**Hand-over note after the customer visit**

The customer is a specialist maker of laboratory equipment who sells through dealers to hospital and public-health labs. They want a mobile automatic sample dispenser: a machine with one pipetting arm that moves swab liquid or serum from open tubes into deep-well plates. Staff now do this by hand in a safety cabinet, which is slow and risky. It is a middle-priced product, at 300 a year.

**Work**
- 32 samples in 10 minutes, up to 1 ml each, with a fresh tip every time. Seating a tip takes 30 N.
- It takes their own labware: tubes 16 mm across and 88 mm long, ANSI/SLAS plates, and 96-place tip trays with 95 mm tips.
- Used tips from at least two runs leave together, and nobody touches them.
- The work surface carries 5 kg of labware.

**Place**
- Open samples stay behind the sash of the existing safety cabinet. Its worktop is 745 mm above the floor, with nothing beneath it lower than 610 mm. The front edge is 30 mm ahead of the sash. Behind the sash there is 550 mm clear, and the sash opens 420 mm above the worktop.
- The machine comes and goes daily. One person moves it, and nobody lifts it.
- At most 660 mm wide, 720 mm deep and 70 kg, everything included.

**Safety and care**
- The work area is disinfected between runs with no hand inside and no harm to people in the room.
- Surfaces are wiped with 70% ethanol. A spilt tube must not reach the electrics.
- The operator can stop everything from outside the safety cabinet.
- 110 or 230 V mains. IEC 61010-1 applies, including its stability test.
- Dealers' technicians reach the electrics with ordinary hand tools.

## Design

## What the brief turns into

Ten minutes for 32 samples is 18.75 s each. Each sample needs four stops: new tip, tube, plate, waste. The heaviest working load is the 30 N that seats a tip, pushing up on an arm that must reach far forward. The deck carries 50 N of labware.

## Getting the work behind the sash

| Layout | Result |
|---|---|
| Bench unit set on the worktop | Deck and gantry come to about 26 kg, which somebody would lift through a 420 mm opening. Out. |
| Machine with its own filtered enclosure | Duplicates a cabinet the labs already own. Out. |
| Wheeled cabinet whose deck reaches over the worktop | Rolls in and out. Chosen. |

The cabinet top is at 594 and the deck's underside at 754, with plugs standing 1.2 proud. A worktop between 610 and 745 has 16 mm below it and 7.8 above. The sash comes down on the deck 150 mm behind the machine's front, so screen and stop button stay outside.

The deck hangs from a 66 mm deep neck at the front. Two 4 mm steel arms, 27 deep, run up the neck's slope and along the deck. At the foot of the slope the moment is 26 × 9.81 × 0.39 + 50 × 0.456 = 122 N m. The arms' modulus is 2 × 4 × 27² / 6 = 972 mm³, so they see 126 MPa against a yield of 235, before counting the 1.5 mm skins above and below.

## Reaching every tube with one tip

The tip covers x −135 to 236 and y 245 to 502, which takes in all 36 tube places, two plates and three tip trays. Fully down, its end is at 791, below the tubes' inner floor at 795. Raised, it is at 901, above tip mouths at 895.

With the arm forward, 30 N acts 326 mm from the X rails: 9.8 N m. Two rails 56 mm apart take this as a couple of 175 N. A single 15 mm rail would take it across its own width, and any play would grow about 22 times at the tip instead of 6.

## Four drives

| Axis | Drive | Needed | Available when running |
|---|---|---|---|
| X | NEMA 23, belt, 40 mm a turn | 3.9 kg × 4 m/s² = 16 N, plus about 10 N friction | 70 N |
| Y | NEMA 17, same belt type | 1.7 kg × 3 m/s² = 5 N, plus friction | 35 N |
| Z | NEMA 17, screw of 8 mm lead | 30 N | 60 N |
| Plunger | NEMA 11, ball screw of 1 mm lead | 6 N of springs, plus tip grip and seal | 120 N |

None needs a reducer. An 8 mm screw on X would turn at 3,000 rpm for 400 mm/s; the belt pulley turns at 600.

On Z the screw wins. The 0.4 kg pipette loads it with 3.9 N × 8 / 2π = 5 mN m, which the motor's detent, estimated at 15 mN m and still to be tested, holds without power. A 40 mm belt drive would need 25, and the pipette would drop onto the labware.

For seating, the Z driver's current limit is cut to 0.2, so the 150 N peak becomes 30 N.

## Metering, and getting rid of the tip

A 9.95 mm plunger displaces 77.8 µl per millimetre, so 14 mm gives 1,089 µl. The nut is preloaded against backlash. The O-ring is nipped endways, because a ring that follows the plunger at each reversal spoils the dose.

A separate stripping motor would add weight and leads to the head. Instead, the plunger's carrier pushes two sprung rods in its last 3.8 mm, and they strip the tip. Tips drop into a tray snapped onto a closed tub; both lift out together.

## Disinfecting without exposing anyone

Spraying would leave liquid in rails and sensors. A 21 W UV-C lamp hangs under the rear hood, about 175 mm above the tip mouths. It lights only while three contacts in series are closed: machine docked, sash down on the deck, and blanks fitted beside it. The safety cabinet has to carry the actuators and blanks, which the customer has still to agree to. One guard relay switches the lamp, and stuck contacts would leave it lit; a second, monitored one must be added.

## Materials and processes at 300 a year

Moulds and castings would not repay their tools, so the parts are cut, folded, milled and turned.

| Pieces | Material | Process and what it asks |
|---|---|---|
| Cabinet, deck, door, hood | DC01, 1 to 2 mm | Laser, brake, weld, powder coat; bends at one thickness inside radius |
| Deck arms, caster strap, caster and gantry pads | S235, 4 mm | Laser, welded |
| Electrical plate, switch cover, latch cam | DX51D | Laser, some folded; no paint, so good earthing |
| X plate, carriages, arm, pump block | 6061-T6 | Milled, the X plate from a laser-cut blank with both rail seats in one set-up |
| Arm and head covers | 5052, 1 mm | Laser, brake; light |
| Tube rack | 6061 base, 5052 plates, silicone mat | Laser; the base is also countersunk and tapped |
| Plunger, nozzle, rods | 303 stainless | Turned |
| Plunger carrier | C360 brass | Milled; slides on the steel rods |
| Gland, plate nests, drip tray | Acetal | Milled |
| Tray and plate clips | 301 spring steel | Laser, formed |

Bought parts: motors with drivers, guides, belts, 684 bearings, casters, latch, touch computer, 24 V 200 W supply, lamp and sensors.

## Leads that move, and liquid that must not

Leads rise through the neck and deck, then leave through a split grommet 12 mm high, above a spill. The plate under the labware is sealed with silicone. A cable chain of radius 45 serves X, 7.5 times its thickest cable. A 16-way flat cable serves Y, and a 2.5 mm lead hangs in a 31 mm radius loop for Z.

## Building and servicing

1. Weld and coat the cabinet, then fit casters, switches, door and the wired electrical plate.
2. Bolt on the dowelled uprights, then the X plate with its rails, and the work deck.
3. Add the X drive, arm, head, and the pump built on the bench.
4. Clip the cables, tension the belts, close the covers and load the labware.

Six M4 screws release the rear panel and expose the electrics. The tip stand draws out 165 mm, and comes off after one thumb screw.

## Check against the brief

| Target | Verdict |
|---|---|
| 32 samples in 10 min | To be tested. Travel 6.8 s + plunger 5.6 s + seating 0.4 s = 12.8 s, leaving 6 s for ramps, settling and liquid finding |
| 1 ml | Met: 1,089 µl |
| 30 N seating | To be tested: the reduced current gives just 30 N, though up to 60 N is there if friction takes some |
| Tubes, plates, trays | Tubes met: 16 mm in 17 mm holes. Plates met: at most 128.26 × 85.98 in a 128.6 × 86.3 pocket. Trays: openings of 114 × 78, to be checked against the customer's own |
| Samples behind the sash | Met: the first tube is 90 mm behind it; the safety cabinet's airflow round the deck is to be tested |
| Moved by one person, not lifted | Rolls on four casters; the push over door sills is to be tested |
| Two runs of used tips | Met: 96 places, three runs |
| 5 kg on deck | Met for strength; sag to be measured |
| Worktop | On a level floor, met below (16 mm) and ahead of its front edge (about 8). Above, the 7.8 mm must also take the deck's sag, to be worked out before release |
| Sash opening 420 | Met: 368 |
| 550 behind sash | Met: about 467 |
| 660 wide, 720 deep | Met: about 650 over the rear casters, and 651 with the front brake pedals swung out |
| 70 kg | Met: 60.8 kg net; about 66 with labware, to be weighed |
| Disinfection | Interlock open until it has its second relay and the safety cabinet carries its actuators and blanks; dose in shadows to be tested |
| Ethanol and spills | Deck plate and leads sealed; screen, USB socket, stop button and mains switch need gaskets, which aren't in the model yet; then to be tested |
| Stop from outside | Met: left cheek, ahead of the sash |
| 110 or 230 V | Met; IEC 61010-1 to be tested, for stability see below |
| Stability | To be tested. By the sums below, it takes about 124 N at the hood, or 121 N at the head's lid, to lift the front with the wheels blocked, and up to 139 N to lift a side; 20% of the weight is 119 N. The 10° tilt and 800 N down on the deck are still to be worked out |
| Access to electrics | Met: six M4 screws, one hex key |
| Middle price | Not costed; parts and labour are to be priced at 300 a year |

The tall gantry decides where the rear casters stand. Four swivelling casters, the rear pair 140 mm in from the back, would hold only about 60 N at the hood, an arm of 0.111 m. Turned inward, their wheels would sit at 206 and hold at most 60.2 × 9.81 × 0.206 / 1.088 = 112 N sideways. So the rear pair is fixed, 120 mm further back and 300 mm from the middle, on the ends of a 4 mm steel strap welded under the cabinet. The front pair turns and has the brakes.

Half of the loaded weight on one rear wheel bends the strap with 66 × 9.81 / 2 × 0.03 = 9.7 N m. Its modulus is 50 × 4² / 6 = 133 mm³, so it sees 73 MPa. Strap and casters shift the centre of gravity 5 mm back, which leaves an arm of 0.111 + 0.12 − 0.005 = 0.226 m, and the machine holds 60.8 × 9.81 × 0.226 / 1.088 = 124 N, or 121 N at the head's lid, 1.113 m up. Sideways it tips about a line halfway between front and rear wheels, at 253, and holds about 60.8 × 9.81 × 0.253 / 1.088 = 139 N, less 5.5 N for each 10 mm that its centre of gravity lies off the middle; that is still to be measured, and the push repeated in every direction. If the front lifts too soon, the rear casters must go further back. Until these tests are passed, the machine is moved unloaded and pushed at its cabinet.

Smaller points stay open. X and Y have no brakes, so the arm needs a transport lock; the rail blocks have only their own wipers, whose life is to be tested; and plastics near the lamp need an ageing test. An O-ring with a cord under 1.48 mm can still float, so thinner rings must be sorted out before fitting, and every pump's doses are weighed.

design.py (build123d, millimetres) builds the pieces and their assembly, and ends with product, the parts list, where each made piece names the folder of its shop programs. Its other words: bodies: what moves as one, the first standing still; joins: how the copies of a body hold; joints: a tree, each at 0 in the pose drawn; flexible: thin and springy; stops: copies that meet at the end of a range; loops: pins that close a linkage; couples: gears, screws, belts and cables; followers: pushed along until they touch; springs: their two ends; cables: drawn only; order: each copy with the way it comes from, and how far; show: about six seconds of the product at work; along: threaded on before the wire is fixed; in_place: wound, tied or threaded where it sits; carries: the load of its use; yearly: how many are made in a year; spec: the ratings, loads, sizes and flows of such a product; drives: what moves each axis; tools: tool points with their payload; unit: two parts of one bought reducer or screw; tolerances: datums, sizes and fits that matter, by piece. Part 1 of 5:

FILE: design.py
"""Mobile single-arm sample dispenser: an X-Y-Z pipetting gantry on a deck that overhangs a wheeled cabinet."""

from math import atan2, cos, degrees, dist, hypot, radians, sin, tan

from build123d import *


# A pair of numbers is a span (from, to) along the axis that its name ends in, or a point.
RIGHT, LEFT, REAR, FRONT, UP, DOWN = (1, 0, 0), (-1, 0, 0), (0, 1, 0), (0, -1, 0), (0, 0, 1), (0, 0, -1)
SIDES = (-1, 1)
THIN, SHEET, THICK, HEAVY, PLATE = 1, 1.5, 2, 4, 6
RUNNING = 0.05  # off the diameter of a shaft

# Cabinet, about the floor under the middle of the door
WIDTH, DEPTH = 540, 630
HALF = WIDTH / 2
INSIDE = HALF - SHEET
BASE, SEAM, TOP = 90, 585, 594
PAN_RIM, REAR_FLANGE = 22, 24
STEP, STEP_ANGLE, STEP_RIGHT = 24, 30, -26
STEP_LEFT = STEP_RIGHT - STEP / tan(radians(STEP_ANGLE))
KNEE, SLOPE, NECK = 658, 50, 66
RISE = tan(radians(SLOPE))
DECK_TOP, DECK_THICK, DECK_REAR = 784, 30, 614
DECK_UNDER = DECK_TOP - DECK_THICK
POST_Y = (26, 100)
RIB_X, RIB_WIDTH, RIB_Y = 130, 40, (170, 590)
BULKHEAD_Y = 470
HARNESS_X, HARNESS_Z, HARNESS_Y, HARNESS_SLOT = -30, 555, 594, (100, 20)
# Lane and diameter of each lead that rises through the deck
DECK_LEADS = {"y home": (-34, 3), "head": (-24, 5), "y": (-13, 6), "z": (-2, 6), "x": (10, 6), "x home": (19, 3), "left lamp": (26, 3), "right lamp": (33, 3), "earth": (42, 2.5)}
KEY_HOLE, HAND_HOLE, HAND_HOLE_Y, HAND_HOLE_Z = 11, 60, (170, 570), 642
DUCT_X, DUCT_WIDTH, DUCT_FRONT, DUCT_FLOOR = (HARNESS_X, HARNESS_X + 200), 106, 68, HARNESS_Z - 6
DOOR_HALF, DOOR_Z, DOOR_GAP = 239, (111, 579), 2.5
DOOR_DEPTH, HINGE_INSET, HINGE_PIN = 22, 12, 6
PIN_END, PIN_HEAD, PIN_GROOVE, E_CLIP = -6, (10, 2), (-4.1, -3.3), (4, 9, 0.7)  # DIN 6799 size 4
HINGE = (-DOOR_HALF + HINGE_INSET, STEP + HINGE_INSET)
DOOR_SWING, STAY_ARM, STAY_PIN, STAY_BUSH = 95, 130, (-50, 48), (4.1, 6, 4.5)
STAY_ROOT, STAY_FLOOR = (HINGE[0] + STAY_ARM, HINGE[1]), DOOR_Z[0] + SHEET
STAY_SHUT, STAY_OPEN = (dist(STAY_PIN, (HINGE[0] + STAY_ARM * cos(radians(a)), HINGE[1] - STAY_ARM * sin(radians(a)))) for a in (0, DOOR_SWING))
LATCH_AT, LATCH_FACE, LATCH_PIVOT = (182, 340), (34, 94), 17
LATCH_BODY, CAM_FACE, CAM_SQUARE = (24, 80, 16), -DOOR_DEPTH - THICK - 0.8, 6  # the cam passes 0.8 behind the keeper
USB_AT, ROCKER_AT, INLET_AT = (62, 622), (17, 628), (515, 157)
USB_HOLE, ROCKER_HOLE, INLET_HOLE = 24, (11, 28), (27.5, 31.5)  # D-size socket, KCD3 rocker, fused IEC 60320 C14 inlet
SCREEN_AT, BEZEL, DISPLAY = (125, 88), (184, 109), (153, 81)
SCREEN_HOLE = (172, 97)
NAMEPLATE_AT, NAMEPLATE = (-170, 113), (148, 34)
CASTER_X, CASTER_Y, CASTER_HEADING, TRAIL, WHEEL = (230, 300), (55, 610), 52, 24, (60, 32)  # the front pair swivels, the rear pair is fixed
STEM_TOP = 110
CASTERS = [(side * x, y) for x, y in zip(CASTER_X, CASTER_Y) for side in SIDES]
FAN_AT, FAN, VENTS_AT = (-150, 480), (80, 25), (60, 190)
STOP_AT, STOP_HOLE = (50, ROCKER_AT[1]), 16.2  # on the console's left cheek, in front of the safety cabinet's sash
INTERLOCK_AT = (-200, 300)
SAFETY_X, SASH_Y, DOCK_Y, SAFETY_HOLE, SAFETY_BODY = 50, 150, 540, 19, 18  # the UV lamp's two switches in the deck
SWITCH_COVER, SWITCH_COVER_Y, SWITCH_FLANGE = (54, 36), (2, POST_Y[0] - 0.5), 11.5  # depth and height, between front frame and cantilever
MAINS_LEAD, MAINS_TIE_Y, CABLE_GLAND = 6, 120, 12
P_CLIP_REACH, P_CLIP_WIDTH, P_CLIP_TAIL = 9.5, 8, 2 * THIN  # the reach is from its screw to its lead

# Electrics, about the middle of their plate as seen from the rear
PANEL, PANEL_STAND = (440, 350), 10
SUPPLY_AT, SUPPLY = (-70, -95), (215, 115, 30)
DRIVERS_AT, DRIVER = [(u, 85) for u in (-155, -60, 35)], (76, 118, 34)
BALLAST_AT, BALLAST = (150, 90), (40, 120, 25)
MOTION_AT, MOTION_BOARD, BOARD, BOARD_STAND = (130, -90), (120, 110), 1.6, 8
EARTH_AT, EARTH_PITCH, LOCK_WASHER = (-158, -10), 20, (4.3, 8, 0.5)
MOTION_SOCKETS = {"supply": (-40, -47), "motors": (-22, -47), "stop": (-2, -48), "fan": (12, -48), "guard": (27, -48), "lamp": (42, -48), "screen": (52, -2), "z link": (52, 11), "head": (52, 26),
                  "x": (-38, 48), "y": (-21, 48), "z": (-4, 48), "x home": (14, 48), "y home": (30, 48)}
HEAD_SOCKETS = {"link": (-20, 15.5), "motor": (17, 15.5), "pressure": (17, -15.5), "home": (28, 15.5)}
LINK_BOARD, LINK_STAND, LINK_SOCKETS = (28, 58), 5, {"flat": (5, -13), "motor": (0, 10), "head": (-6, 22), "home": (7, 22)}
GRIP_AT, GRIP, GRIP_PITCH = (-9.5, LINK_SOCKETS["flat"][1]), (8, 32, 3), 24  # in front of the flat cable's socket

# Rear beam, about the X plate's front face at the height of the belt
X_PLATE_HALF, X_PLATE_THICK, X_PLATE_Z = 268, 8, (-201, 46)
X_RAIL_Z, X_RAIL_X, SEAT = 28, (-255, 177), 1
X_MOTOR, X_IDLER, X_LEDGE, BRACKET, X_BRACKET = (233, 4.5), (-255, 4.5), 13, 8, (60, 58)
JAW_WAY_AT, JAW_WAY = (2, -3), (402, 21, 2.5)
IDLER_NOTCH = (-242, -19.5, 15)
TENSION_Z, IDLER_TAIL, JACK_X, JACK_FOOT = -15, -195, (-190, -180), -36
IDLER_NOSE = -1.5  # the front of the idler's bracket, which the lower X block passes
UPRIGHT, UPRIGHT_TOP, UPRIGHT_STEP, UPRIGHT_TOE = 20, -61, -175, -56
UPRIGHT_X = INSIDE - UPRIGHT / 2
FOOT_PITCH = 34
HOOD_Y, HOOD_TOP, HOOD_LIP, HOOD_END, COVER_FOOT, COVER_FRONT = (-27, 44), 97, 20, 22, -221, 2
GUARD_X, GUARD_Z = (-262, 196), (36, 61)
TRAY_X, TRAY_FOOT, TRAY_REAR = (-62, 150), -39, 42
CHAIN, CHAIN_ROOM, CHAIN_RADIUS, CHAIN_END = (27, 15), (22, 10), 45, 12  # the radius is 7.5 diameters of the thickest cable
CHAIN_Y, CHAIN_ANCHOR, LOOP_X = 27, -45, 139
CHAIN_FLOOR = (CHAIN[1] - CHAIN_ROOM[1]) / 2
BAND = (CHAIN_ROOM[0], CHAIN_FLOOR + 6)  # four cables side by side on the tongue of the chain's end
LEAD_HOLE_AT, LEAD_HOLE = (85, -73), (34, 20)
STRIP_X, STRIP_Z, STRIP_WIDTH = -238, (-135, -66), 16
CLAMP_PLATE_WIDTH, UPRIGHT_SCREWS_Z = 52, (-148, -100)
LAMP_X, LAMP_Y, LAMP_HOLDER = (-257, 195), -12, (14, 20, 18)  # under the hood, behind its lip
X_SENSOR = (140, -94)
X_LEAD, LAMP_LEAD = DECK_LEADS["x"][1], DECK_LEADS["left lamp"][1]
X_LEAD_Z, LAMP_LEADS_Z, LAMP_LEADS_X, PLATE_CLIPS_X = -51, -121, X_MOTOR[0] + 8.5, (45, 120, 195)  # along the X plate's back, then up behind the motor
HOOD_LEAD_Y, HOOD_CLIPS_X = 11, range(-220, 181, 100)  # behind the reflector and in front of the cable chain

# Belt drives: GT2, 20 teeth
PULLEY, PULLEY_FLANGE, BELT_WIDTH, BELT, BELT_LEAD = 12.2, 18, 10, 0.6, 40  # BELT is its back, under the teeth
BELT_PITCH, BELT_GROOVE = 2, (1.2, 0.8)
BEARING = (4, 9, 4)  # 684: bore, outside, width
BEARING_SEAT = BEARING[1] - 0.012  # N7
JOURNAL, JOURNAL_FLOAT = BEARING[0] - 0.02, 0.5  # the Z screw's end slides in its bearing (f7), with its shoulder that far above it
IDLER_LENGTH, IDLER_BORE, IDLER_SPACER, IDLER_COLLAR, SPACER = 13, 8, 5, 1.5, (4.1, 5.5)
IDLER_SEAT_DEPTH = BEARING[2] + 0.25  # the web stays clear of the outer rings, so the spacer alone sets the bearings apart
IDLER_FOOT, IDLER_BASE = -IDLER_LENGTH / 2 - IDLER_SPACER, (10, 4.2)
JAW, JAW_WIDTH, JAW_Z, JAW_SCREW = 3, 21, (-12, 6), (5, -8.5)
BELT_BLOCK_FOOT, BELT_BLOCK_SCREW = -18.5, -15

# Arm, about the root of the Y rail's seat
CARRIAGE_X, CARRIAGE_THICK, CARRIAGE_Z, X_BLOCK = (-59, 30), 10, (-70, 34), -22
X_CLAMP = 19
WEB_X, WEB_LENGTH = (-28, -16), 70
BEAM_LENGTH, BEAM_Z, Y_RAIL_Y = 340, (-31, 8), (-325.5, -21.5)
Y_MOTOR, Y_IDLER, Y_BELT_Z, Y_BLOCK = (-6, -26), (-6, -326), 25.5, -47
ARM_X, ARM_FRONT, ARM_REAR, ARM_Z, CAP_RIM = (-76, 14), -345, -6, (-32, 69), 8  # the covers pass 4 in front of the hood
SHELF_X, SHELF_Z, SHELF_END = (-43, 9), (33.5, 55), -113
RIBBON_Y, RIBBON_Z, RIBBON_WIDTH, RIBBON_THICK, RIBBON_CLAMP = (-335, -121), 43.5, 17, 0.2, -267  # 16 ways at 1 mm pitch
RIBBON_PAD, PAD_PITCH, PAD_GAP = (8, 1.4), 14, 1.2
TOW_X = -25
Y_SENSOR = (24, -16.5)
ARM_LINK = (-42, 3)

# Head, about the pipette's axis under the pump block
HEAD_X, HEAD_Y, HEAD_Z, HEAD_CORNER = (-38, 50), (-63, 22), (-108, 105), 10
Z_PLATE_X, Z_RAIL_Z, Z_BLOCK = (-34, -26), (-86.5, 66.5), 44
Z_PLATE_MOUNT = (-2, 14)  # the middle of its four screws; one of the cover's rear screws lies between their counterbores
Z_SCREW, Z_BRACKET, Z_LEAD = (7.5, -39), 34, 8
Z_FLAG_Z, Z_SENSOR_Z = 21, 23  # the flag keeps the sensor dark from home up to the bumper
SLIDE_X, SLIDE_HALF, SLIDE_TOP, NUT_ARM_Y, NUT_ARM_Z = (-17, -11), 16, 58, (-51, -27), (14, 22)
PUMP_RIGHT, PUMP_HALF, PUMP_LEDGE, TOWER_HALF, PUMP_HEIGHT = 20, 17, 16, 8.5, 31
BORE, BORE_FLOOR, PORT_Z = 10, 7, 9
SEAL_FLOOR, SEAL_TOLERANCE = 27.4, 0.02  # the gland nips the O-ring against this floor, so that it cannot follow the plunger
GLAND, GLAND_SPIGOT, GLAND_PLAY = 3, (14, 1.9), 0.02  # the spigot centres it on the bore
PUMP_POST_X, PUMP_SHELF = (19, 25), 64
PLUNGER_END, PLUNGER_SPIGOT, SPIGOT_PRESS, PLUNGER_HOLLOW, PLUNGER_LEAD = 11.5, (7, 3.8), 0.03, (4.5, 21), 1
CARRIER_Z, CARRIER_WIDTH, TONGUE_END, TONGUE_WIDTH = (38, 42), 10, 16, 3
TONGUE_STEP, TONGUE_TOP = 8, 43  # beyond the ball nut the tongue is higher than the stroke below 0
BALL_NUT, BALL_NUT_FLANGE, BALL_NUT_HOLES = (10, 12), (14, 20, 3), [(0, -7.5), (0, 7.5)]  # size 0401
EJECTOR_PLATE, EJECTOR_STROKE, ROD_Y, ROD, ROD_STEM, ROD_TOP = 3, 3.8, 12.5, 5, 3, 57
ROD_COLLAR, COLLAR_Z = 7, (35, 37.8)
RODS = [(0, side * ROD_Y) for side in SIDES]
NOZZLE, NOZZLE_CONE, NOZZLE_END, TIP_LENGTH = 6.5, 8, -20, 95
NOZZLE_BORE, NOZZLE_TAPER, NOZZLE_THREAD = 2, (5, 5.4), (5, 6.8, 1.6)  # thread: size, length, relief
NOZZLE_DRAW = 1.5  # the cone runs on so far above a nominal tip's rim, which takes up 0.08 of its mouth
NOZZLE_SHOULDER = NOZZLE_END + NOZZLE_CONE + NOZZLE_DRAW
NOZZLE_ROOT = NOZZLE_TAPER[1] + NOZZLE_DRAW * (NOZZLE_TAPER[1] - NOZZLE_TAPER[0]) / (NOZZLE_CONE - 0.5)
NOZZLE_FLANGE, NOZZLE_FLATS, NOZZLE_SEAL = (9, 3), 7, (4, 5.6)  # neck and bore squeeze the 4 x 1 O-ring by 20%
EJECTOR_TOP = -NOZZLE_FLANGE[1]
HEAD_BOARD, HEAD_BOARD_AT, HEAD_BOARD_STAND, HEAD_LINK = (68, 46), (-17, 40), 10, (-48, 63.5)
HEAD_WAY_AT, HEAD_WAY = (-4, 92), (26, 12)
LOOP_LEAD, LOOP_Y, LOOP_GRIPS_Z, LOOP_FOOT = 2.5, -56.5, (-10, 43), -50  # the Z loop hangs between a clip on the Z plate and one on the head board
LOOP_WAY_AT, LOOP_WAY = (-15.5, -60.5), 6.4  # its notch in the Z motor's bracket
X_RANGE, Y_RANGE, Z_RANGE = (-350, 21), (-255, 2), (-110, 2)
PLUNGER_RANGE = (-4, 14)  # it doses above 0; below -0.2 it pushes the ejector

# Work deck, about the front of the stands on the locating plate
LOCATING_X, LOCATING_Y = (-166, 258), (-6, 280)
TIPS_X, TIPS_WIDTH, TIPS_PITCH, TIPS_HEIGHT = 184, 144, 90, 81
TIPS_WINDOW, TIPS_OPENING, TRAY, HANDLE, HANDLE_BEND, HANDLE_Z = (107, 62), (114, 78), (128, 84, 15), (88, 24, 6), 10, 60
CLIP_STRIP, CLIP_FREE, NEST_STRIP, NEST_FREE = 0.3, 3, 0.5, 8  # thickness, and degrees of preload
LEAD_IN = 1.5  # round the openings that take labware
WASTE_WALL, WASTE_DEPTH, WASTE_CATCH = 1.2, 78, 12
GUIDE, GUIDE_Y, GUIDE_NOTCH = (40, 8), (PLATE, 278), (40.2, 8.7)  # the tip stand is drawn out along it
GUIDE_NECK, NOTCH_NECK = (30, 4), (31, 3.7)  # the guide is a T, and the walls hook under its head
DRAWER_TRAVEL, CATCH_X, CATCH_GROOVE = 165, 9, (5, 4)  # drawn out, two walls are still on the guide
TIPS_SILL, WALL_WINDOW = 15, 44
DETENT, DETENT_BALL, DETENT_PROUD, DETENT_Y = (6, 8), 5, 1.2, 268.26  # the ball bears sideways on the rear wall's front corner
DETENT_BLOCK, DETENT_BLOCK_Y, DETENT_GAP = (13, 10), (-23, 8), 0.5
TIP_PLACES = [(TIPS_X, PLATE / 2 + (k + 0.5) * TIPS_PITCH) for k in range(3)]
STAND, STAND_WINDOW, NEST, NEST_Y = (138, 216, 57), (110, 32), (138, 106, 13), (51, 160)
SLAS, SLAS_CORNER, SLAS_FLANGE, WELL_PITCH = (127.76, 85.48), 3.2, (1.27, 2.41), 9  # ANSI/SLAS 1, 3 and 4 microplate
SLAS_POCKET, NEST_RELIEF = (128.6, 86.3), (8, 2.2)  # takes the largest plate of the standard, with any corner radius
REAGENT, REAGENT_Z, REAGENT_PITCH = 20, (43, 73), 16.5
REAGENT_X = STAND[0] / 2 + THICK + REAGENT / 2
RACK_AT, RACK, RACK_PITCH, RACK_BASE, RACK_POST, TUBE = (-110, 134), (74, 268), (22, 21), 6, 18, (16, 88)
FINGER, FINGER_ROOT, FINGER_GRIP = 3, 11, 0.4
DRIP_AT, DRIP = (15, 248), (160, 50, 12)

# Standard sizes
PITCH = {2.5: 0.45, 3: 0.5, 4: 0.7, 5: 0.8, 6: 1, 8: 1.25, 12: 1.75}
CLEARANCE = {2.5: 2.9, 3: 3.4, 4: 4.5, 5: 5.5, 6: 6.6}
CAP_HEAD = {2.5: 4.5, 3: 5.5, 4: 7, 5: 8.5, 6: 10}
COUNTERBORE = {2.5: 5.2, 3: 6.2, 4: 7.8, 5: 9.5}
KEY = {2.5: 2, 3: 2.5, 4: 3, 5: 4, 6: 5}
CLINCH = {3: (4.2, 6.3, 1.5), 4: (5.4, 7.9, 2)}  # shank, body, height
STANDOFF, POST_STUD = {3: 4.2, 4: 7.1}, 5
BUFFER, BUFFER_STUD = {5: 9, 6: 12}, 7  # diameter by the stud's size; length of the stud
NUT, LOCK_NUT = {3: (5.5, 2.4), 4: (7, 3.2)}, {4: (7, 5), 12: (18, 14.4)}  # across flats, height
WASHER, THRUST_WASHER, DOWEL_PRESS = (3.2, 7, 0.5), (6.2, 12, 1), 0.02
DOWEL_PROUD, FIT_LEAD = 4, 0.3  # how far a dowel stands out; the chamfer at the mouth of a fit
SLOT_PLAY, SLOT_DEPTH = (1, 0.03), 5  # a dowel's room in its slot, along and across
RAIL = {15: (10, 40, 19, 4.5), 12: (8, 25, 8.5, 4.5), 9: (6.5, 20, 8, 3.5)}  # MGN: height, hole pitch, first hole, counterbore
BLOCK = {15: (58.8, 32, 16, 4, 25, 25), 12: (45.4, 27, 13, 3, 20, 20), 9: (39.9, 20, 10, 2, 16, 15)}  # MGN H: length, width, top, gap, holes
BLOCK_THREAD, MOTOR_THREAD = {15: 4, 12: 3.5, 9: 3}, {17: 4.5, 11: 3.5}  # depths
NEMA = {23: (56.4, 68, 38.1, 47.14, 6.35), 17: (42, 58, 22, 31, 5), 11: (28, 30, 22, 23, 4)}  # square, length with encoder, pilot, holes, shaft
SOCKET_Z = {23: 52, 17: 28, 11: 12}


def at(origin, z=UP, x=None):
    """A place, given by its origin and the ways its z and x point."""
    return Plane(origin, z_dir=z, x_dir=x or (REAR if z in (LEFT, RIGHT) else RIGHT)).location


def grid(centre, across, along, columns=2, rows=2):
    """The points of a rectangular pattern."""
    return [(centre[0] + (i - (columns - 1) / 2) * across, centre[1] + (k - (rows - 1) / 2) * along) for k in range(rows) for i in range(columns)]


def slope_z(y, below=0):
    """The height of the console's slope at y, or of a plane that far beneath it."""
    return KNEE + y * RISE - below / cos(radians(SLOPE))


def slope_y(z, below=0):
    return (z - slope_z(0, below)) / RISE


# The datums of the modules, and the places of what is built about an origin of its own
FLOOR = Location()
CONSOLE = at((0, 0, KNEE), (0, -sin(radians(SLOPE)), cos(radians(SLOPE))))
ELECTRICS = at((0, BULKHEAD_Y + PANEL_STAND + SHEET, 340), REAR, LEFT)
BEAM, ARM, HEAD, DECK = Pos(0, 570, 991), Pos(147, 545, 1015), Pos(215, 500, 1008), Pos(0, 230, DECK_TOP + HEAVY)
BEAM_FOOT = DECK_TOP - BEAM.position.Z
LATCH = at((LATCH_AT[0], 0, LATCH_AT[1]), FRONT)
LEVER = LATCH * Pos(0, LATCH_PIVOT, 0)
USB = at((USB_AT[0], 0, USB_AT[1]), FRONT)
ROCKER, INLET = at((HALF, *ROCKER_AT), RIGHT), at((HALF, *INLET_AT), RIGHT)
INTERLOCK = at((INTERLOCK_AT[0], DEPTH, INTERLOCK_AT[1]), REAR)
STOP = at((-HALF, *STOP_AT), LEFT)
SAFETY_SWITCHES = [at((SAFETY_X, SASH_Y, DECK_TOP)), at((SAFETY_X, DOCK_Y, DECK_UNDER), DOWN)]
SWITCH_GLAND = at((INSIDE - SWITCH_COVER[0], 13, ROCKER_AT[1]), LEFT, UP)
MAINS_TIE = at((DUCT_X[1], MAINS_TIE_Y, DUCT_FLOOR), UP, REAR)
HAND_HOLES = [at((HARNESS_X, NECK, HAND_HOLE_Z), REAR), *(at((HARNESS_X, y, DECK_UNDER), DOWN) for y in HAND_HOLE_Y)]
# Masked earth points, one for each wire: five on the electrical plate, two on the cabinet, then door, rear panel and gantry
EARTHS = [*(ELECTRICS * Pos(*point, 0) for point in grid(EARTH_AT, EARTH_PITCH, 0, 5, 1)), *(at((240, BULKHEAD_Y + THIN, z), REAR) for z in (230, 270)),
          at((SHEET - DOOR_HALF, HINGE[1], 500), RIGHT), at((200, DEPTH - SHEET, 300), FRONT), BEAM * at((12, X_PLATE_THICK, -150), REAR)]
EARTH_WALLS = [SHEET] * 5 + [THIN] * 2 + [SHEET] * 2
FAN_PLACE = at((FAN_AT[0], DEPTH - SHEET, FAN_AT[1]), FRONT)
HINGES = [at((*HINGE, DOOR_Z[0]), UP), at((*HINGE, DOOR_Z[1]), DOWN, LEFT)]
STAY_ENDS = [Pos(*point, STAY_FLOOR) for point in (STAY_ROOT, STAY_PIN)]
STAY = STAY_ENDS[0] * Location((0, 0, THRUST_WASHER[2]), degrees(atan2(STAY_PIN[1] - STAY_ROOT[1], STAY_PIN[0] - STAY_ROOT[0])))
CASTER_PLACES = [Location((x, y, 0), heading) for (x, y), heading in zip(CASTERS, (CASTER_HEADING, CASTER_HEADING, 90, 90))]
UPRIGHTS = [BEAM * Pos(side * UPRIGHT_X, 0, 0) for side in SIDES]
LAMP_ENDS = [BEAM * Pos(x, LAMP_Y, HOOD_TOP - 2 * THIN) for x in LAMP_X]
X_RAILS = [BEAM * at((X_RAIL_X[0], SEAT, side * X_RAIL_Z), FRONT) for side in SIDES]
X_BLOCKS = [BEAM * at((ARM.position.X + X_BLOCK, SEAT, side * X_RAIL_Z), FRONT) for side in SIDES]
Y_RAIL, Y_BLOCK_PLACE = ARM * at((0, Y_RAIL_Y[0], 0), RIGHT), ARM * at((0, Y_BLOCK, 0), RIGHT)
Z_RAIL, Z_BLOCK_PLACE = (HEAD * at((Z_PLATE_X[1] - SEAT, 0, z), RIGHT, UP) for z in (Z_RAIL_Z[0], Z_BLOCK))
X_DRIVE, Y_DRIVE = BEAM * at((*X_MOTOR, X_LEDGE + BRACKET), UP, LEFT), ARM * at((*Y_MOTOR, CARRIAGE_Z[1] + PLATE), UP, FRONT)
X_STATOR = at(X_DRIVE.position, UP, REAR)  # its socket faces away from the cable chain
Z_DRIVE, PLUNGER_DRIVE = HEAD * Pos(*Z_SCREW, Z_BRACKET + BRACKET), HEAD * Pos(0, 0, PUMP_SHELF + PLATE)
PULLEYS = [BEAM * at((*X_MOTOR, 0), UP, LEFT), ARM * at((*Y_MOTOR, Y_BELT_Z), UP, FRONT)]
IDLERS = [BEAM * Pos(*X_IDLER, 0), ARM * Pos(*Y_IDLER, Y_BELT_Z)]
JAWS = [BEAM * at((ARM.position.X + X_CLAMP, X_MOTOR[1] - PULLEY / 2, 0), FRONT), ARM * at((Y_MOTOR[0] + PULLEY / 2, Y_BLOCK - 1, Y_BELT_Z), RIGHT)]
SENSORS = [BEAM * at((X_SENSOR[0], 0, X_SENSOR[1]), FRONT, UP), ARM * at((Y_SENSOR[0], 0, Y_SENSOR[1]), FRONT, UP), HEAD * at((Z_PLATE_X[1], Z_SCREW[1], Z_SENSOR_Z), RIGHT),
           HEAD * at((PUMP_POST_X[0], 0, CARRIER_Z[0]), LEFT)]
MOTION = ELECTRICS * Pos(*MOTION_AT, BOARD_STAND - SHEET)
HEAD_BOARD_PLACE = HEAD * at((PUMP_POST_X[1] + HEAD_BOARD_STAND, *HEAD_BOARD_AT), RIGHT)
LINKS = [ARM * at((WEB_X[0] - LINK_STAND, *ARM_LINK), LEFT, REAR), HEAD * at((Z_PLATE_X[0] - LINK_STAND, *HEAD_LINK), LEFT, FRONT)]
TOW_TOP = CARRIAGE_Z[1] + PLATE + SHEET
TRAY_TOP = ARM.position.Z + TOW_TOP - 2 * CHAIN_RADIUS - BEAM.position.Z
CHAIN_ENDS = [BEAM * Pos(CHAIN_ANCHOR, CHAIN_Y, TRAY_TOP), ARM * Pos(TOW_X, BEAM.position.Y + CHAIN_Y - ARM.position.Y, TOW_TOP)]
TIES = [end * Pos(-CHAIN_END / 2 - 3.5, 0, -SHEET) for end in CHAIN_ENDS]
RIBBON_CLAMP_PLACE = ARM * at((SHELF_X[1] + RIBBON_THICK, RIBBON_CLAMP, RIBBON_Z), RIGHT)
RIBBON_PADS = grid((0, 0), PAD_PITCH, 0, 2, 1)
TIP_WALLS = [DECK * Pos(TIPS_X, PLATE / 2 + k * TIPS_PITCH, 0) for k in range(4)]
HANDLE_PLACE = TIP_WALLS[0] * Pos(0, -PLATE / 2, HANDLE_Z)
STAND_WALLS = [DECK * Pos(0, y, 0) for y in (PLATE / 2, STAND[1] - PLATE / 2)]
NESTS = [DECK * Pos(0, y, STAND[2] + PLATE) for y in NEST_Y]
BAYS = [DECK * Pos(x, y, TIPS_HEIGHT + PLATE) for x, y in TIP_PLACES]
TRAYS = [BAYS[0] * Pos(0, 0, THIN), *BAYS[1:]]  # the first is the lid of the waste box
GUIDE_PLACE = DECK * Pos(TIPS_X, 0, 0)
DETENT_BLOCK_PLACE = GUIDE_PLACE * Pos(-TIPS_WIDTH / 2 - DETENT_GAP, DETENT_Y, 0)
DETENT_PLACE = DETENT_BLOCK_PLACE * at((0, 0, DETENT_BLOCK[1] / 2), RIGHT)
# P-clips, about the foot of their lead, with x toward their screw
PLATE_CLIPS = [BEAM * at((x, X_PLATE_THICK, z), REAR, DOWN) for z in (X_LEAD_Z, LAMP_LEADS_Z) for x in PLATE_CLIPS_X]
BRACKET_CLIPS = [BEAM * at((x, X_MOTOR[1] + X_BRACKET[1] / 2, X_LEDGE + BRACKET / 2), REAR, way) for x, way in ((X_MOTOR[0], LEFT), (LAMP_LEADS_X, RIGHT))]
HOOD_CLIPS = [BEAM * at((x, HOOD_LEAD_Y, HOOD_TOP - THIN), DOWN, REAR) for x in HOOD_CLIPS_X]
LOOP_CLIPS = [HEAD * at((x, LOOP_Y, z), RIGHT) for x, z in zip((Z_PLATE_X[1], PUMP_POST_X[1] + HEAD_BOARD_STAND + BOARD), LOOP_GRIPS_Z)]
CLIPS = [bay * at((TIPS_WIDTH / 2, 0, -PLATE / 2), RIGHT) for bay in BAYS]
NEST_CLIPS = [nest * at((0, -NEST[1] / 2, 7), FRONT) for nest in NESTS]
RACK_PLACE = DECK * Pos(*RACK_AT, 0)
RACK_HOLES, RACK_POSTS = grid((0, 0), *RACK_PITCH, 3, 12), grid((0, 0), RACK[0] - 10, RACK[1] - 10)
RACK_LEVELS = (RACK_BASE + RACK_POST, RACK_BASE + 2 * RACK_POST + SHEET)
WELLS = grid((0, 0), WELL_PITCH, WELL_PITCH, 12, 8)
# Openings for labware: centre, size, corner radius
NEST_OPENING = ((0, 0), SLAS_POCKET, SLAS_CORNER)
BAY_OPENINGS = [(centre, [size + more for size in TIPS_OPENING], 3) for centre, more in zip(grid((0, 0), 0, TIPS_PITCH, 1, 3), (2 * WASTE_WALL + 0.4, 0, 0))]
REAGENT_HOLES = grid((REAGENT_X, STAND[1] / 2), 0, REAGENT_PITCH, 1, 12)


class Fixing:
    """A set of like fasteners: the piece, and the seat of each copy, with z toward its head."""

    seats_of = {}

    def __init__(self, kind, d, length, datums, way, points):
        self.kind, self.d, self.length = kind, d, length
        self.piece = f"{kind} {'' if kind == 'Dowel' else 'M'}{d}" + (f"x{length}" if length else "")
        self.seats = [datum * at(point, way) for datum in (datums if isinstance(datums, list) else [datums]) for point in points]
        before = Fixing.seats_of.setdefault((kind, d, length), [])
        self.copies = [f"{self.piece}-{len(before) + k + 1}" for k in range(len(self.seats))]
        before.extend(self.seats)

    def behind(self, kind, grip, length=None, way=DOWN):
        """The nuts or standoffs that these screws go into, that far under their heads."""
        return Fixing(kind, self.d, length, self.seats, way, [(0, 0, -grip)])


def rail_holes(size, span):
    pitch, first = RAIL[size][1:3]
    return [first + k * pitch for k in range(int((span[1] - span[0] - 5 - first) // pitch) + 1)]


def rail_screws(size, span, length, rails):
    height, sunk = RAIL[size][::3]
    return Fixing("Cap screw", 3, length, rails, UP, [(x, 0, height - sunk) for x in rail_holes(size, span)])


def block_screws(size, length, grip, blocks):
    return Fixing("Cap screw", 3, length, blocks, UP, [(x, y, BLOCK[size][2] + grip) for x, y in grid((0, 0), *BLOCK[size][4:])])


def bumpers(size, span, rail, stud):
    """They stand higher than the rail; the block meets them about 1 mm beyond its range, before any metal meets."""
    off = BUFFER[stud] / 2 + 0.2
    return Fixing("Bumper", stud, BLOCK[size][2] - 1, rail, UP, [(-off, 0, 0), (span[1] - span[0] + off, 0, 0)])


def motor_holes(size, z):
    return [(x, y, z) for x, y in grid((0, 0), NEMA[size][3], NEMA[size][3])]


REAR_SCREWS = Fixing("Button screw", 4, 8, FLOOR, REAR, [(side * (HALF - 14), DEPTH, z) for side in SIDES for z in (130, 338, 546)])
REAR_NUTS = REAR_SCREWS.behind("Clinch nut", 2 * SHEET)
CASTER_NUTS = Fixing("Lock nut", 12, None, FLOOR, UP, [*((x, y, BASE + THICK) for x, y in CASTERS[:2]), *((x, y, BASE) for x, y in CASTERS[2:])])
USB_SCREWS = Fixing("Flat screw", 3, 8, USB, UP, [(side * 9.5, -side * 12, 2.5) for side in SIDES])
USB_NUTS = USB_SCREWS.behind("Nut", 2.5 + SHEET)
INLET_SCREWS = Fixing("Flat screw", 3, 8, INLET, UP, [(side * 20, 0, 3) for side in SIDES])
INLET_NUTS = INLET_SCREWS.behind("Clinch nut", 3 + SHEET)
SCREEN_SCREWS = Fixing("Button screw", 3, 6, CONSOLE, DOWN, [(x, y, -DECK_THICK) for x, y in grid((SCREEN_AT[0], SCREEN_AT[1] + 18), 140, 40)])
LATCH_SCREWS = Fixing("Button screw", 4, 8, LATCH, DOWN, [(0, y, -LATCH_BODY[2] - SHEET) for y in (-28, -8)])
CAM_SCREW = Fixing("Button screw", 4, 8, LEVER, DOWN, [(0, 0, CAM_FACE - THICK)])
STAY_STUDS = Fixing("Stud", 4, 12, STAY_ENDS, UP, [(0, 0, -SHEET)])
STAY_NUTS = Fixing("Lock nut", 4, None, STAY_ENDS, UP, [(0, 0, STAY_BUSH[2])])
FAN_SCREWS = Fixing("Button screw", 4, 8, FAN_PLACE, DOWN, [(x, y, -SHEET) for x, y in grid((0, 0), 71.5, 71.5)])
PANEL_SCREWS = Fixing("Button screw", 4, 8, ELECTRICS, UP, [(x, y, 0) for x, y in grid((0, 0), PANEL[0] - 20, PANEL[1] - 20)])
PANEL_STANDOFFS = PANEL_SCREWS.behind("Standoff", SHEET + PANEL_STAND, PANEL_STAND, UP)
SUPPLY_SCREWS = Fixing("Button screw", 4, 6, ELECTRICS, DOWN, [(x, y, -SHEET) for x, y in grid(SUPPLY_AT, 150, 50)])
DRIVER_SCREWS = Fixing("Button screw", 4, 8, ELECTRICS, UP, [(x, y + side * 54, 3) for x, y in (*DRIVERS_AT, BALLAST_AT) for side in SIDES])
DRIVER_NUTS = DRIVER_SCREWS.behind("Clinch nut", 3 + SHEET)
MOTION_SCREWS = Fixing("Button screw", 3, 6, MOTION, UP, [(x, y, BOARD) for x, y in grid((0, 0), MOTION_BOARD[0] - 10, MOTION_BOARD[1] - 10)])
MOTION_STANDOFFS = MOTION_SCREWS.behind("Standoff", BOARD + BOARD_STAND, BOARD_STAND, UP)
EARTH_STUDS = Fixing("Stud", 4, 12, [earth * Pos(0, 0, -wall) for earth, wall in zip(EARTHS, EARTH_WALLS)], UP, [(0, 0, 0)])
EARTH_NUTS = Fixing("Nut", 4, None, EARTHS[:-1], UP, [(0, 0, THIN + LOCK_WASHER[2])])
EARTH_SCREW = Fixing("Button screw", 4, 8, EARTHS[-1], UP, [(0, 0, THIN + LOCK_WASHER[2])])
SWITCH_STUDS = Fixing("Stud", 3, 8, FLOOR, LEFT, [(HALF, SWITCH_GLAND.position.Y, ROCKER_AT[1] + side * (SWITCH_COVER[1] / 2 + 7)) for side in SIDES])
SWITCH_NUTS = Fixing("Nut", 3, None, SWITCH_STUDS.seats, UP, [(0, 0, SHEET + THIN)])

FOOT_SCREWS = Fixing("Cap screw", 6, 20, UPRIGHTS, DOWN, [(0, y, BEAM_FOOT - SHEET - HEAVY) for y in (0, FOOT_PITCH)])
FOOT_DOWELS = Fixing("Dowel", 4, 10, UPRIGHTS, DOWN, [(0, FOOT_PITCH / 2, BEAM_FOOT - 4)])
X_PLATE_SCREWS = [Fixing("Button screw", 5, 16 + under, upright, FRONT, [(0, -under, z) for z in UPRIGHT_SCREWS_Z]) for upright, under in zip(UPRIGHTS, (0, HEAVY))]
CLAMP_PLATE_SCREW = Fixing("Button screw", 5, 12, BEAM, FRONT, [(-STRIP_X, -HEAVY, sum(UPRIGHT_SCREWS_Z) / 2)])
X_PLATE_DOWELS = Fixing("Dowel", 4, 10, UPRIGHTS, FRONT, [(0, X_PLATE_THICK - 4, -124)])
X_RAIL_SCREWS = rail_screws(15, X_RAIL_X, 12, X_RAILS)
X_BUMPERS = bumpers(15, X_RAIL_X, X_RAILS[0], 6)
X_BRACKET_SCREWS = Fixing("Cap screw", 4, 12, BEAM, UP, [(X_MOTOR[0] + side * 24.5, X_PLATE_THICK / 2, X_LEDGE + 3.5) for side in SIDES])
X_MOTOR_SCREWS = Fixing("Cap screw", 4, 12, X_DRIVE, UP, motor_holes(23, 5))
X_TENSION_SCREWS = Fixing("Cap screw", 3, 12, BEAM, REAR, [(x, X_PLATE_THICK + PLATE + WASHER[2], TENSION_Z) for x in (-230, -214)])
X_TENSION_WASHERS = X_TENSION_SCREWS.behind("Washer", WASHER[2], way=UP)
JACK_BLOCK_SCREWS = Fixing("Cap screw", 3, 12, BEAM, REAR, [(sum(JACK_X) / 2, X_PLATE_THICK + PLATE, -X_RAIL_Z + side * 4) for side in SIDES])
JACK_SCREW = Fixing("Set screw", 3, 20, BEAM, RIGHT, [(IDLER_TAIL + 20, X_PLATE_THICK + PLATE / 2, TENSION_Z)])
IDLER_SCREWS = Fixing("Cap screw", 4, 25, IDLERS, UP, [(0, 0, IDLER_LENGTH / 2 + IDLER_COLLAR)])
X_SET_SCREW, Y_SET_SCREW = (Fixing("Set screw", 3, 5, pulley, RIGHT, [(NEMA[size][4] / 2 + 4.5, 0, 9)]) for pulley, size in zip(PULLEYS, (23, 17)))
GUARD_SCREWS = Fixing("Button screw", 3, 6, BEAM, REAR, [(x, X_PLATE_THICK + THIN, 41) for x in (-200, -30, 140)])
TRAY_SCREWS = Fixing("Button screw", 3, 6, BEAM, REAR, [(x, X_PLATE_THICK + SHEET, -32.5) for x in (-26, 54, 134)])
CHAIN_SCREWS = Fixing("Flat screw", 3, 8, CHAIN_ENDS, UP, [(0, side * 6, CHAIN_FLOOR) for side in SIDES])
CHAIN_NUTS = CHAIN_SCREWS.behind("Clinch nut", CHAIN_FLOOR + SHEET)
STRIP_SCREWS = Fixing("Button screw", 4, 8, BEAM, FRONT, [(STRIP_X, -THICK, z) for z in (STRIP_Z[0] + 6, STRIP_Z[1] - 16, STRIP_Z[1] - 6)])
LAMP_HOLDER_SCREWS = Fixing("Button screw", 3, 8, LAMP_ENDS, UP, [(0, side * 6, 2 * THIN) for side in SIDES])
COVER_SCREWS = [Fixing("Button screw", 4, 6, BEAM, way, [(side * (INSIDE + THIN), 28, z) for z in (BEAM_FOOT - 7.5, -70, 66)]) for side, way in zip(SIDES, (LEFT, RIGHT))]
HOOD_NUTS = [Fixing("Clinch nut", 4, None, screws.seats[2], DOWN, [(0, 0, -2 * THIN)]) for screws in COVER_SCREWS]
HOOD_LIP_SCREWS = Fixing("Button screw", 3, 5, BEAM, REAR, [(side * 120, HOOD_Y[1] + THIN, HOOD_TOP - 11) for side in SIDES])
HOOD_LIP_NUTS = HOOD_LIP_SCREWS.behind("Clinch nut", 2 * THIN)
PLATE_CLIP_SCREWS, BRACKET_CLIP_SCREWS = (Fixing("Button screw", 3, 6, clips, UP, [(P_CLIP_REACH, 0, P_CLIP_TAIL)]) for clips in (PLATE_CLIPS, BRACKET_CLIPS))
HOOD_STUDS = Fixing("Stud", 3, 8, HOOD_CLIPS, UP, [(P_CLIP_REACH, 0, -THIN)])
HOOD_CLIP_NUTS = Fixing("Nut", 3, None, HOOD_CLIPS, UP, [(P_CLIP_REACH, 0, P_CLIP_TAIL)])
X_SENSOR_SCREWS, Y_SENSOR_SCREWS, Z_SENSOR_SCREWS, PLUNGER_SENSOR_SCREWS = (Fixing("Cap screw", 2.5, 8, sensor, UP, [(side * 9, 0, 2.5) for side in SIDES]) for sensor in SENSORS)

WEB_MIDDLE = sum(WEB_X) / 2
BELT_BLOCK = JAWS[0].position.Y - ARM.position.Y - CARRIAGE_THICK
X_BLOCK_SCREWS = block_screws(15, 10, 6.5, X_BLOCKS)
X_JAW_SCREWS = Fixing("Cap screw", 3, 12, JAWS[0], UP, [(side * JAW_SCREW[0], JAW_SCREW[1], 12 - JAW) for side in SIDES])
BELT_BLOCK_SCREWS = Fixing("Cap screw", 3, 12, JAWS[0], UP, [(side * JAW_SCREW[0], BELT_BLOCK_SCREW, BELT_BLOCK + 6.5) for side in SIDES])
WEB_SCREWS = Fixing("Cap screw", 5, 16, ARM, REAR, [(WEB_MIDDLE, 4.5, z) for z in (-22, 26)])
WEB_DOWELS = Fixing("Dowel", 4, 10, ARM, REAR, [(WEB_MIDDLE, 4, z) for z in (-8, 12)])
BEAM_SCREWS = Fixing("Cap screw", 5, 25, ARM, LEFT, [(WEB_X[0], y, -17) for y in (-61, -23)])
BEAM_DOWEL = Fixing("Dowel", 4, 10, ARM, LEFT, [(WEB_X[1] - 4, -42, -17)])
Y_RAIL_SCREWS = rail_screws(12, Y_RAIL_Y, 10, Y_RAIL)
Y_BUMPERS = bumpers(12, Y_RAIL_Y, Y_RAIL, 5)
Y_TENSION_SCREWS = Fixing("Cap screw", 3, 12, ARM, UP, [(-9, y, BEAM_Z[1] + PLATE + WASHER[2]) for y in (-304, -279)])
Y_TENSION_WASHERS = Y_TENSION_SCREWS.behind("Washer", WASHER[2], way=UP)
Y_MOTOR_SCREWS = Fixing("Cap screw", 3, 6, Y_DRIVE, DOWN, motor_holes(17, -2.5))
Y_PLATE_SCREW = Fixing("Cap screw", 4, 14, ARM, UP, [(WEB_MIDDLE, -62, CARRIAGE_Z[1] + PLATE)])
TOW_SCREWS = Fixing("Cap screw", 4, 14, ARM, UP, [(x, CARRIAGE_THICK / 2, CARRIAGE_Z[1] + PLATE + SHEET) for x in (-2, 10)])
ARM_TRAY_SCREWS = Fixing("Button screw", 3, 6, ARM, DOWN, [(-8, y, ARM_Z[0]) for y in (-305, -180, -80)])
ARM_LID_SCREWS = Fixing("Button screw", 3, 6, ARM, LEFT, [(ARM_X[0], y, ARM_Z[1] - 10) for y in (-310, -170, -30)])
ARM_LID_NUTS = ARM_LID_SCREWS.behind("Clinch nut", 2 * THIN)
RIBBON_SCREWS = Fixing("Button screw", 3, 6, ARM, UP, [(0, RIBBON_CLAMP + side * PAD_PITCH / 2, SHELF_Z[1] + THIN) for side in SIDES])
RIBBON_NUTS = RIBBON_SCREWS.behind("Clinch nut", 2 * THIN)
ARM_LINK_SCREWS, HEAD_LINK_SCREWS = (Fixing("Button screw", 3, 8, link, UP, [(x, y, BOARD + GRIP[2]) for x, y in grid(GRIP_AT, 0, GRIP_PITCH, 1)]) for link in LINKS)
ARM_LINK_POSTS, HEAD_LINK_POSTS = (screws.behind("Post", GRIP[2] + BOARD + LINK_STAND, LINK_STAND, UP) for screws in (ARM_LINK_SCREWS, HEAD_LINK_SCREWS))

Y_BLOCK_SCREWS = block_screws(12, 20, 17, Y_BLOCK_PLACE)
Y_JAW_SCREWS = Fixing("Button screw", 3, 8, JAWS[1], DOWN, [(side * JAW_SCREW[0], JAW_SCREW[1], -JAW) for side in SIDES])
Y_FLAG_SCREWS = Fixing("Button screw", 3, 6, ARM, DOWN, [(Y_SENSOR[0], Y_BLOCK + y, Y_SENSOR[1] - THIN / 2) for y in (0, 17)])
X_FLAG_SCREWS = Fixing("Button screw", 3, 6, ARM, FRONT, [(x, -THIN, CARRIAGE_Z[0] + 6) for x in (X_BLOCK, 0)])
Z_PLATE_SCREWS = Fixing("Cap screw", 4, 12, HEAD, RIGHT, [(Z_PLATE_X[0] + 3.5, y, z) for y, z in grid(Z_PLATE_MOUNT, 34, 18)])
Z_PLATE_DOWELS = Fixing("Dowel", 4, 10, HEAD, RIGHT, [(Z_PLATE_X[0] + 4, y, z) for y, z in ((-19, -4), (15, 32))])
Z_RAIL_SCREWS = rail_screws(9, Z_RAIL_Z, 8, Z_RAIL)
Z_BUMPERS = bumpers(9, Z_RAIL_Z, Z_RAIL, 5)
Z_BRACKET_SCREWS = Fixing("Cap screw", 4, 12, HEAD, LEFT, [(Z_PLATE_X[1] - 3.5, Z_SCREW[1] + side * 9, Z_BRACKET + BRACKET / 2) for side in SIDES])
Z_BRACKET_DOWELS = Fixing("Dowel", 3, 10, HEAD, LEFT, [(Z_PLATE_X[1] - 4, Z_SCREW[1] + side * 17, Z_BRACKET + BRACKET / 2) for side in SIDES])
Z_FOOT_SCREWS = Fixing("Cap screw", 3, 10, HEAD, LEFT, [(Z_PLATE_X[1] - 4.5, Z_SCREW[1] + side * 6, HEAD_Z[0] + 5) for side in SIDES])
Z_MOTOR_SCREWS = Fixing("Cap screw", 3, 8, Z_DRIVE, DOWN, motor_holes(17, -4.5))
Z_BLOCK_SCREWS = block_screws(9, 6, 3.5, Z_BLOCK_PLACE)
Z_FLAG = Fixing("Dowel", 3, 10, HEAD, LEFT, [(SLIDE_X[0] - 5, Z_SCREW[1], Z_FLAG_Z)])
NUT_ARM_SCREWS = Fixing("Flat screw", 3, 12, HEAD, LEFT, [(SLIDE_X[0], Z_SCREW[1] + side * 7, sum(NUT_ARM_Z) / 2) for side in SIDES])
Z_NUT_SCREWS = Fixing("Button screw", 3, 12, HEAD, DOWN, [(Z_SCREW[0], Z_SCREW[1] + side * 8, NUT_ARM_Z[0]) for side in SIDES])
PUMP_SCREWS = Fixing("Cap screw", 3, 35, HEAD, RIGHT, [(SLIDE_X[0] + 35, side * 6.5, 4) for side in SIDES])
PUMP_DOWELS = Fixing("Dowel", 3, 10, HEAD, RIGHT, [(SLIDE_X[1] + 4, side * ROD_Y, 11) for side in SIDES])
PUMP_POST_SCREWS = Fixing("Cap screw", 3, 10, HEAD, RIGHT, [(PUMP_POST_X[1], side * 4.5, 23) for side in SIDES])
SHELF_SCREWS = Fixing("Cap screw", 3, 12, PLUNGER_DRIVE, UP, [(sum(PUMP_POST_X) / 2, side * 12.5, 0) for side in SIDES])
GLAND_SCREWS = Fixing("Cap screw", 2.5, 8, HEAD, UP, [(side * 7.8, -side * 5.5, PUMP_HEIGHT + GLAND) for side in SIDES])
PLUNGER_NUT_SCREWS = Fixing("Button screw", 2.5, 5, HEAD, DOWN, [(x, y, CARRIER_Z[0] + 1.5) for x, y in BALL_NUT_HOLES])
PLUNGER_STOP = Fixing("Dowel", 3, 10, HEAD, LEFT, [(PUMP_POST_X[0] - 5, 0, TONGUE_TOP + PLUNGER_RANGE[1] + 1.5)])
PLUNGER_MOTOR_SCREWS = Fixing("Cap screw", 2.5, 6, PLUNGER_DRIVE, DOWN, motor_holes(11, -3.5))
EJECTOR_SCREWS = Fixing("Cap screw", 2.5, 8, HEAD, DOWN, [(x, y, EJECTOR_TOP - EJECTOR_PLATE) for x, y in RODS])

HEAD_BOARD_SCREWS = Fixing("Button screw", 3, 6, HEAD_BOARD_PLACE, UP, [(6, 7, BOARD), (28, -18, BOARD)])
HEAD_BOARD_POSTS = HEAD_BOARD_SCREWS.behind("Post", BOARD + HEAD_BOARD_STAND, HEAD_BOARD_STAND, UP)
FIXED_GRIP_SCREW = Fixing("Button screw", 3, 8, LOOP_CLIPS[0], UP, [(P_CLIP_REACH, 0, P_CLIP_TAIL)])
MOVING_GRIP_SCREW = Fixing("Button screw", 3, 8, LOOP_CLIPS[1], DOWN, [(P_CLIP_REACH, 0, -BOARD)])
MOVING_GRIP_NUT = MOVING_GRIP_SCREW.behind("Nut", BOARD + P_CLIP_TAIL)
HEAD_SCREWS = [Fixing("Button screw", 3, 6, HEAD, way, [(sum(Z_PLATE_X) / 2, y, z) for z in (-80, middle, 67)]) for y, way, middle in zip(HEAD_Y, (FRONT, REAR), (10, Z_PLATE_MOUNT[1]))]

LOCATING_SCREWS = Fixing("Flat screw", 4, 10, DECK, UP, [(x, y, 0) for y in (10, 230) for x in (-157, 101, 240)])
LOCATING_NUTS = LOCATING_SCREWS.behind("Clinch nut", HEAVY + SHEET)
WALL_SCREWS = Fixing("Flat screw", 3, 10, STAND_WALLS, DOWN, [(side * 62, 0, -HEAVY) for side in SIDES])
GUIDE_SCREWS = Fixing("Flat screw", 3, 10, GUIDE_PLACE, DOWN, [(0, y, -HEAVY) for y in (30, 140, 250)])
DETENT_SCREWS = Fixing("Flat screw", 3, 10, DETENT_BLOCK_PLACE, DOWN, [(-DETENT_BLOCK[0] / 2, y, -HEAVY) for y in (-18, -8)])
CATCH_SCREW = Fixing("Thumb screw", 3, 10, TIP_WALLS[3], UP, [(CATCH_X, 0, TIPS_SILL)])  # stops the drawer; undone by hand, it lets the stand off for cleaning
TIP_FRAME_SCREWS = Fixing("Flat screw", 3, 12, TIP_WALLS, UP, [(side * 64, 0, TIPS_HEIGHT + PLATE) for side in SIDES])
STAND_TOP_SCREWS = Fixing("Flat screw", 3, 12, STAND_WALLS, UP, [(side * 48, 0, STAND[2] + PLATE) for side in SIDES])
STAND_SIDE_SCREWS = Fixing("Button screw", 3, 8, STAND_WALLS, RIGHT, [(STAND[0] / 2 + THICK, 0, 16)])
REAGENT_SCREWS = Fixing("Cap screw", 3, 25, STAND_WALLS, RIGHT, [(REAGENT_X + REAGENT / 2 - 3, 0, 51)])
NEST_SCREWS = Fixing("Cap screw", 2.5, 12, NESTS, UP, [(side * 30, side * 48.5, 9) for side in SIDES])
TRAY_CLIP_SCREWS, NEST_CLIP_SCREWS = (Fixing("Button screw", 3, 6, clips, UP, [(0, 0, strip)]) for clips, strip in ((CLIPS, CLIP_STRIP), (NEST_CLIPS, NEST_STRIP)))
HANDLE_SCREWS = Fixing("Flat screw", 3, 12, TIP_WALLS[0], REAR, [(side * HANDLE[0] / 2, PLATE / 2, HANDLE_Z) for side in SIDES])
RACK_PINS = Fixing("Dowel", 4, 8, RACK_PLACE, UP, [(x, side * (RACK[1] / 2 - 6), HEAVY) for x, side in ((0, -1), (-15, 1), (15, 1))])  # the rack seats one way round only
RACK_LOWER_POSTS, RACK_UPPER_POSTS = (Fixing("Post", 3, RACK_POST, RACK_PLACE, UP, [(x, y, z) for x, y in RACK_POSTS]) for z in (RACK_BASE, RACK_LEVELS[0] + SHEET))
RACK_SCREWS = Fixing("Button screw", 3, 8, RACK_PLACE, UP, [(x, y, RACK_LEVELS[1] + SHEET) for x, y in RACK_POSTS])


# Features. Each acts on the part that is being built. Sketches across x have the coordinates (y, z), across y (x, z), across z (x, y).
CUT = Mode.SUBTRACT
WAYS = {"x": RIGHT, "y": REAR, "z": UP}
HANGING, STANDING = (Align.CENTER, Align.CENTER, Align.MAX), (Align.CENTER, Align.CENTER, Align.MIN)


def across(axis, span):
    return {"x": Plane.YZ.offset(min(span)), "y": Plane.XZ.offset(-min(span)), "z": Plane.XY.offset(min(span))}[axis]


def pad(axis, span, corners, mode=Mode.ADD):
    """Extrudes an outline; a corner is (u, v) or (u, v, radius)."""
    turning = sum(a[0] * b[1] - b[0] * a[1] for a, b in zip(corners, corners[1:] + corners[:1]))
    with BuildSketch(across(axis, span)) as outline:
        Polygon(*[c[:2] for c in (corners if turning > 0 else corners[::-1])], align=None)
        for u, v, radius in (c for c in corners if len(c) == 3):
            fillet(outline.vertices().sort_by_distance((u, v, 0))[0], radius)
    extrude(outline.sketch, amount=max(span) - min(span), dir=WAYS[axis], mode=mode)


def slab(axis, span, centres, width, height, radius=0, mode=Mode.ADD):
    """Extrudes a rectangle, with round corners or round ends, at each centre."""
    with BuildSketch(across(axis, span)) as outline:
        with Locations(*centres):
            if 2 * radius >= min(width, height):
                SlotOverall(max(width, height), min(width, height), rotation=90 * (height > width))
            elif radius:
                RectangleRounded(width, height, radius)
            else:
                Rectangle(width, height)
    extrude(outline.sketch, amount=max(span) - min(span), dir=WAYS[axis], mode=mode)


def rounds(axis, span, centres, d, mode=Mode.ADD):
    """Extrudes a circle at each centre."""
    with BuildSketch(across(axis, span)) as outline:
        with Locations(*centres):
            Circle(d / 2)
    extrude(outline.sketch, amount=max(span) - min(span), dir=WAYS[axis], mode=mode)


def hexagon(span, flats, mode=Mode.ADD):
    with BuildSketch(across("z", span)) as outline:
        RegularPolygon(flats / 2, 6, major_radius=False)
    extrude(outline.sketch, amount=max(span) - min(span), mode=mode)


def brick(x, y, z, mode=Mode.ADD):
    """A box between three spans."""
    slab("z", z, [(sum(x) / 2, sum(y) / 2)], max(x) - min(x), max(y) - min(y), mode=mode)


def turned(profile, mode=Mode.ADD):
    """Revolves a profile of (radius, z) about z."""
    with BuildSketch(Plane.XZ) as section:
        Polygon(*profile, align=None)
    revolve(section.sketch, Axis.Z, mode=mode)
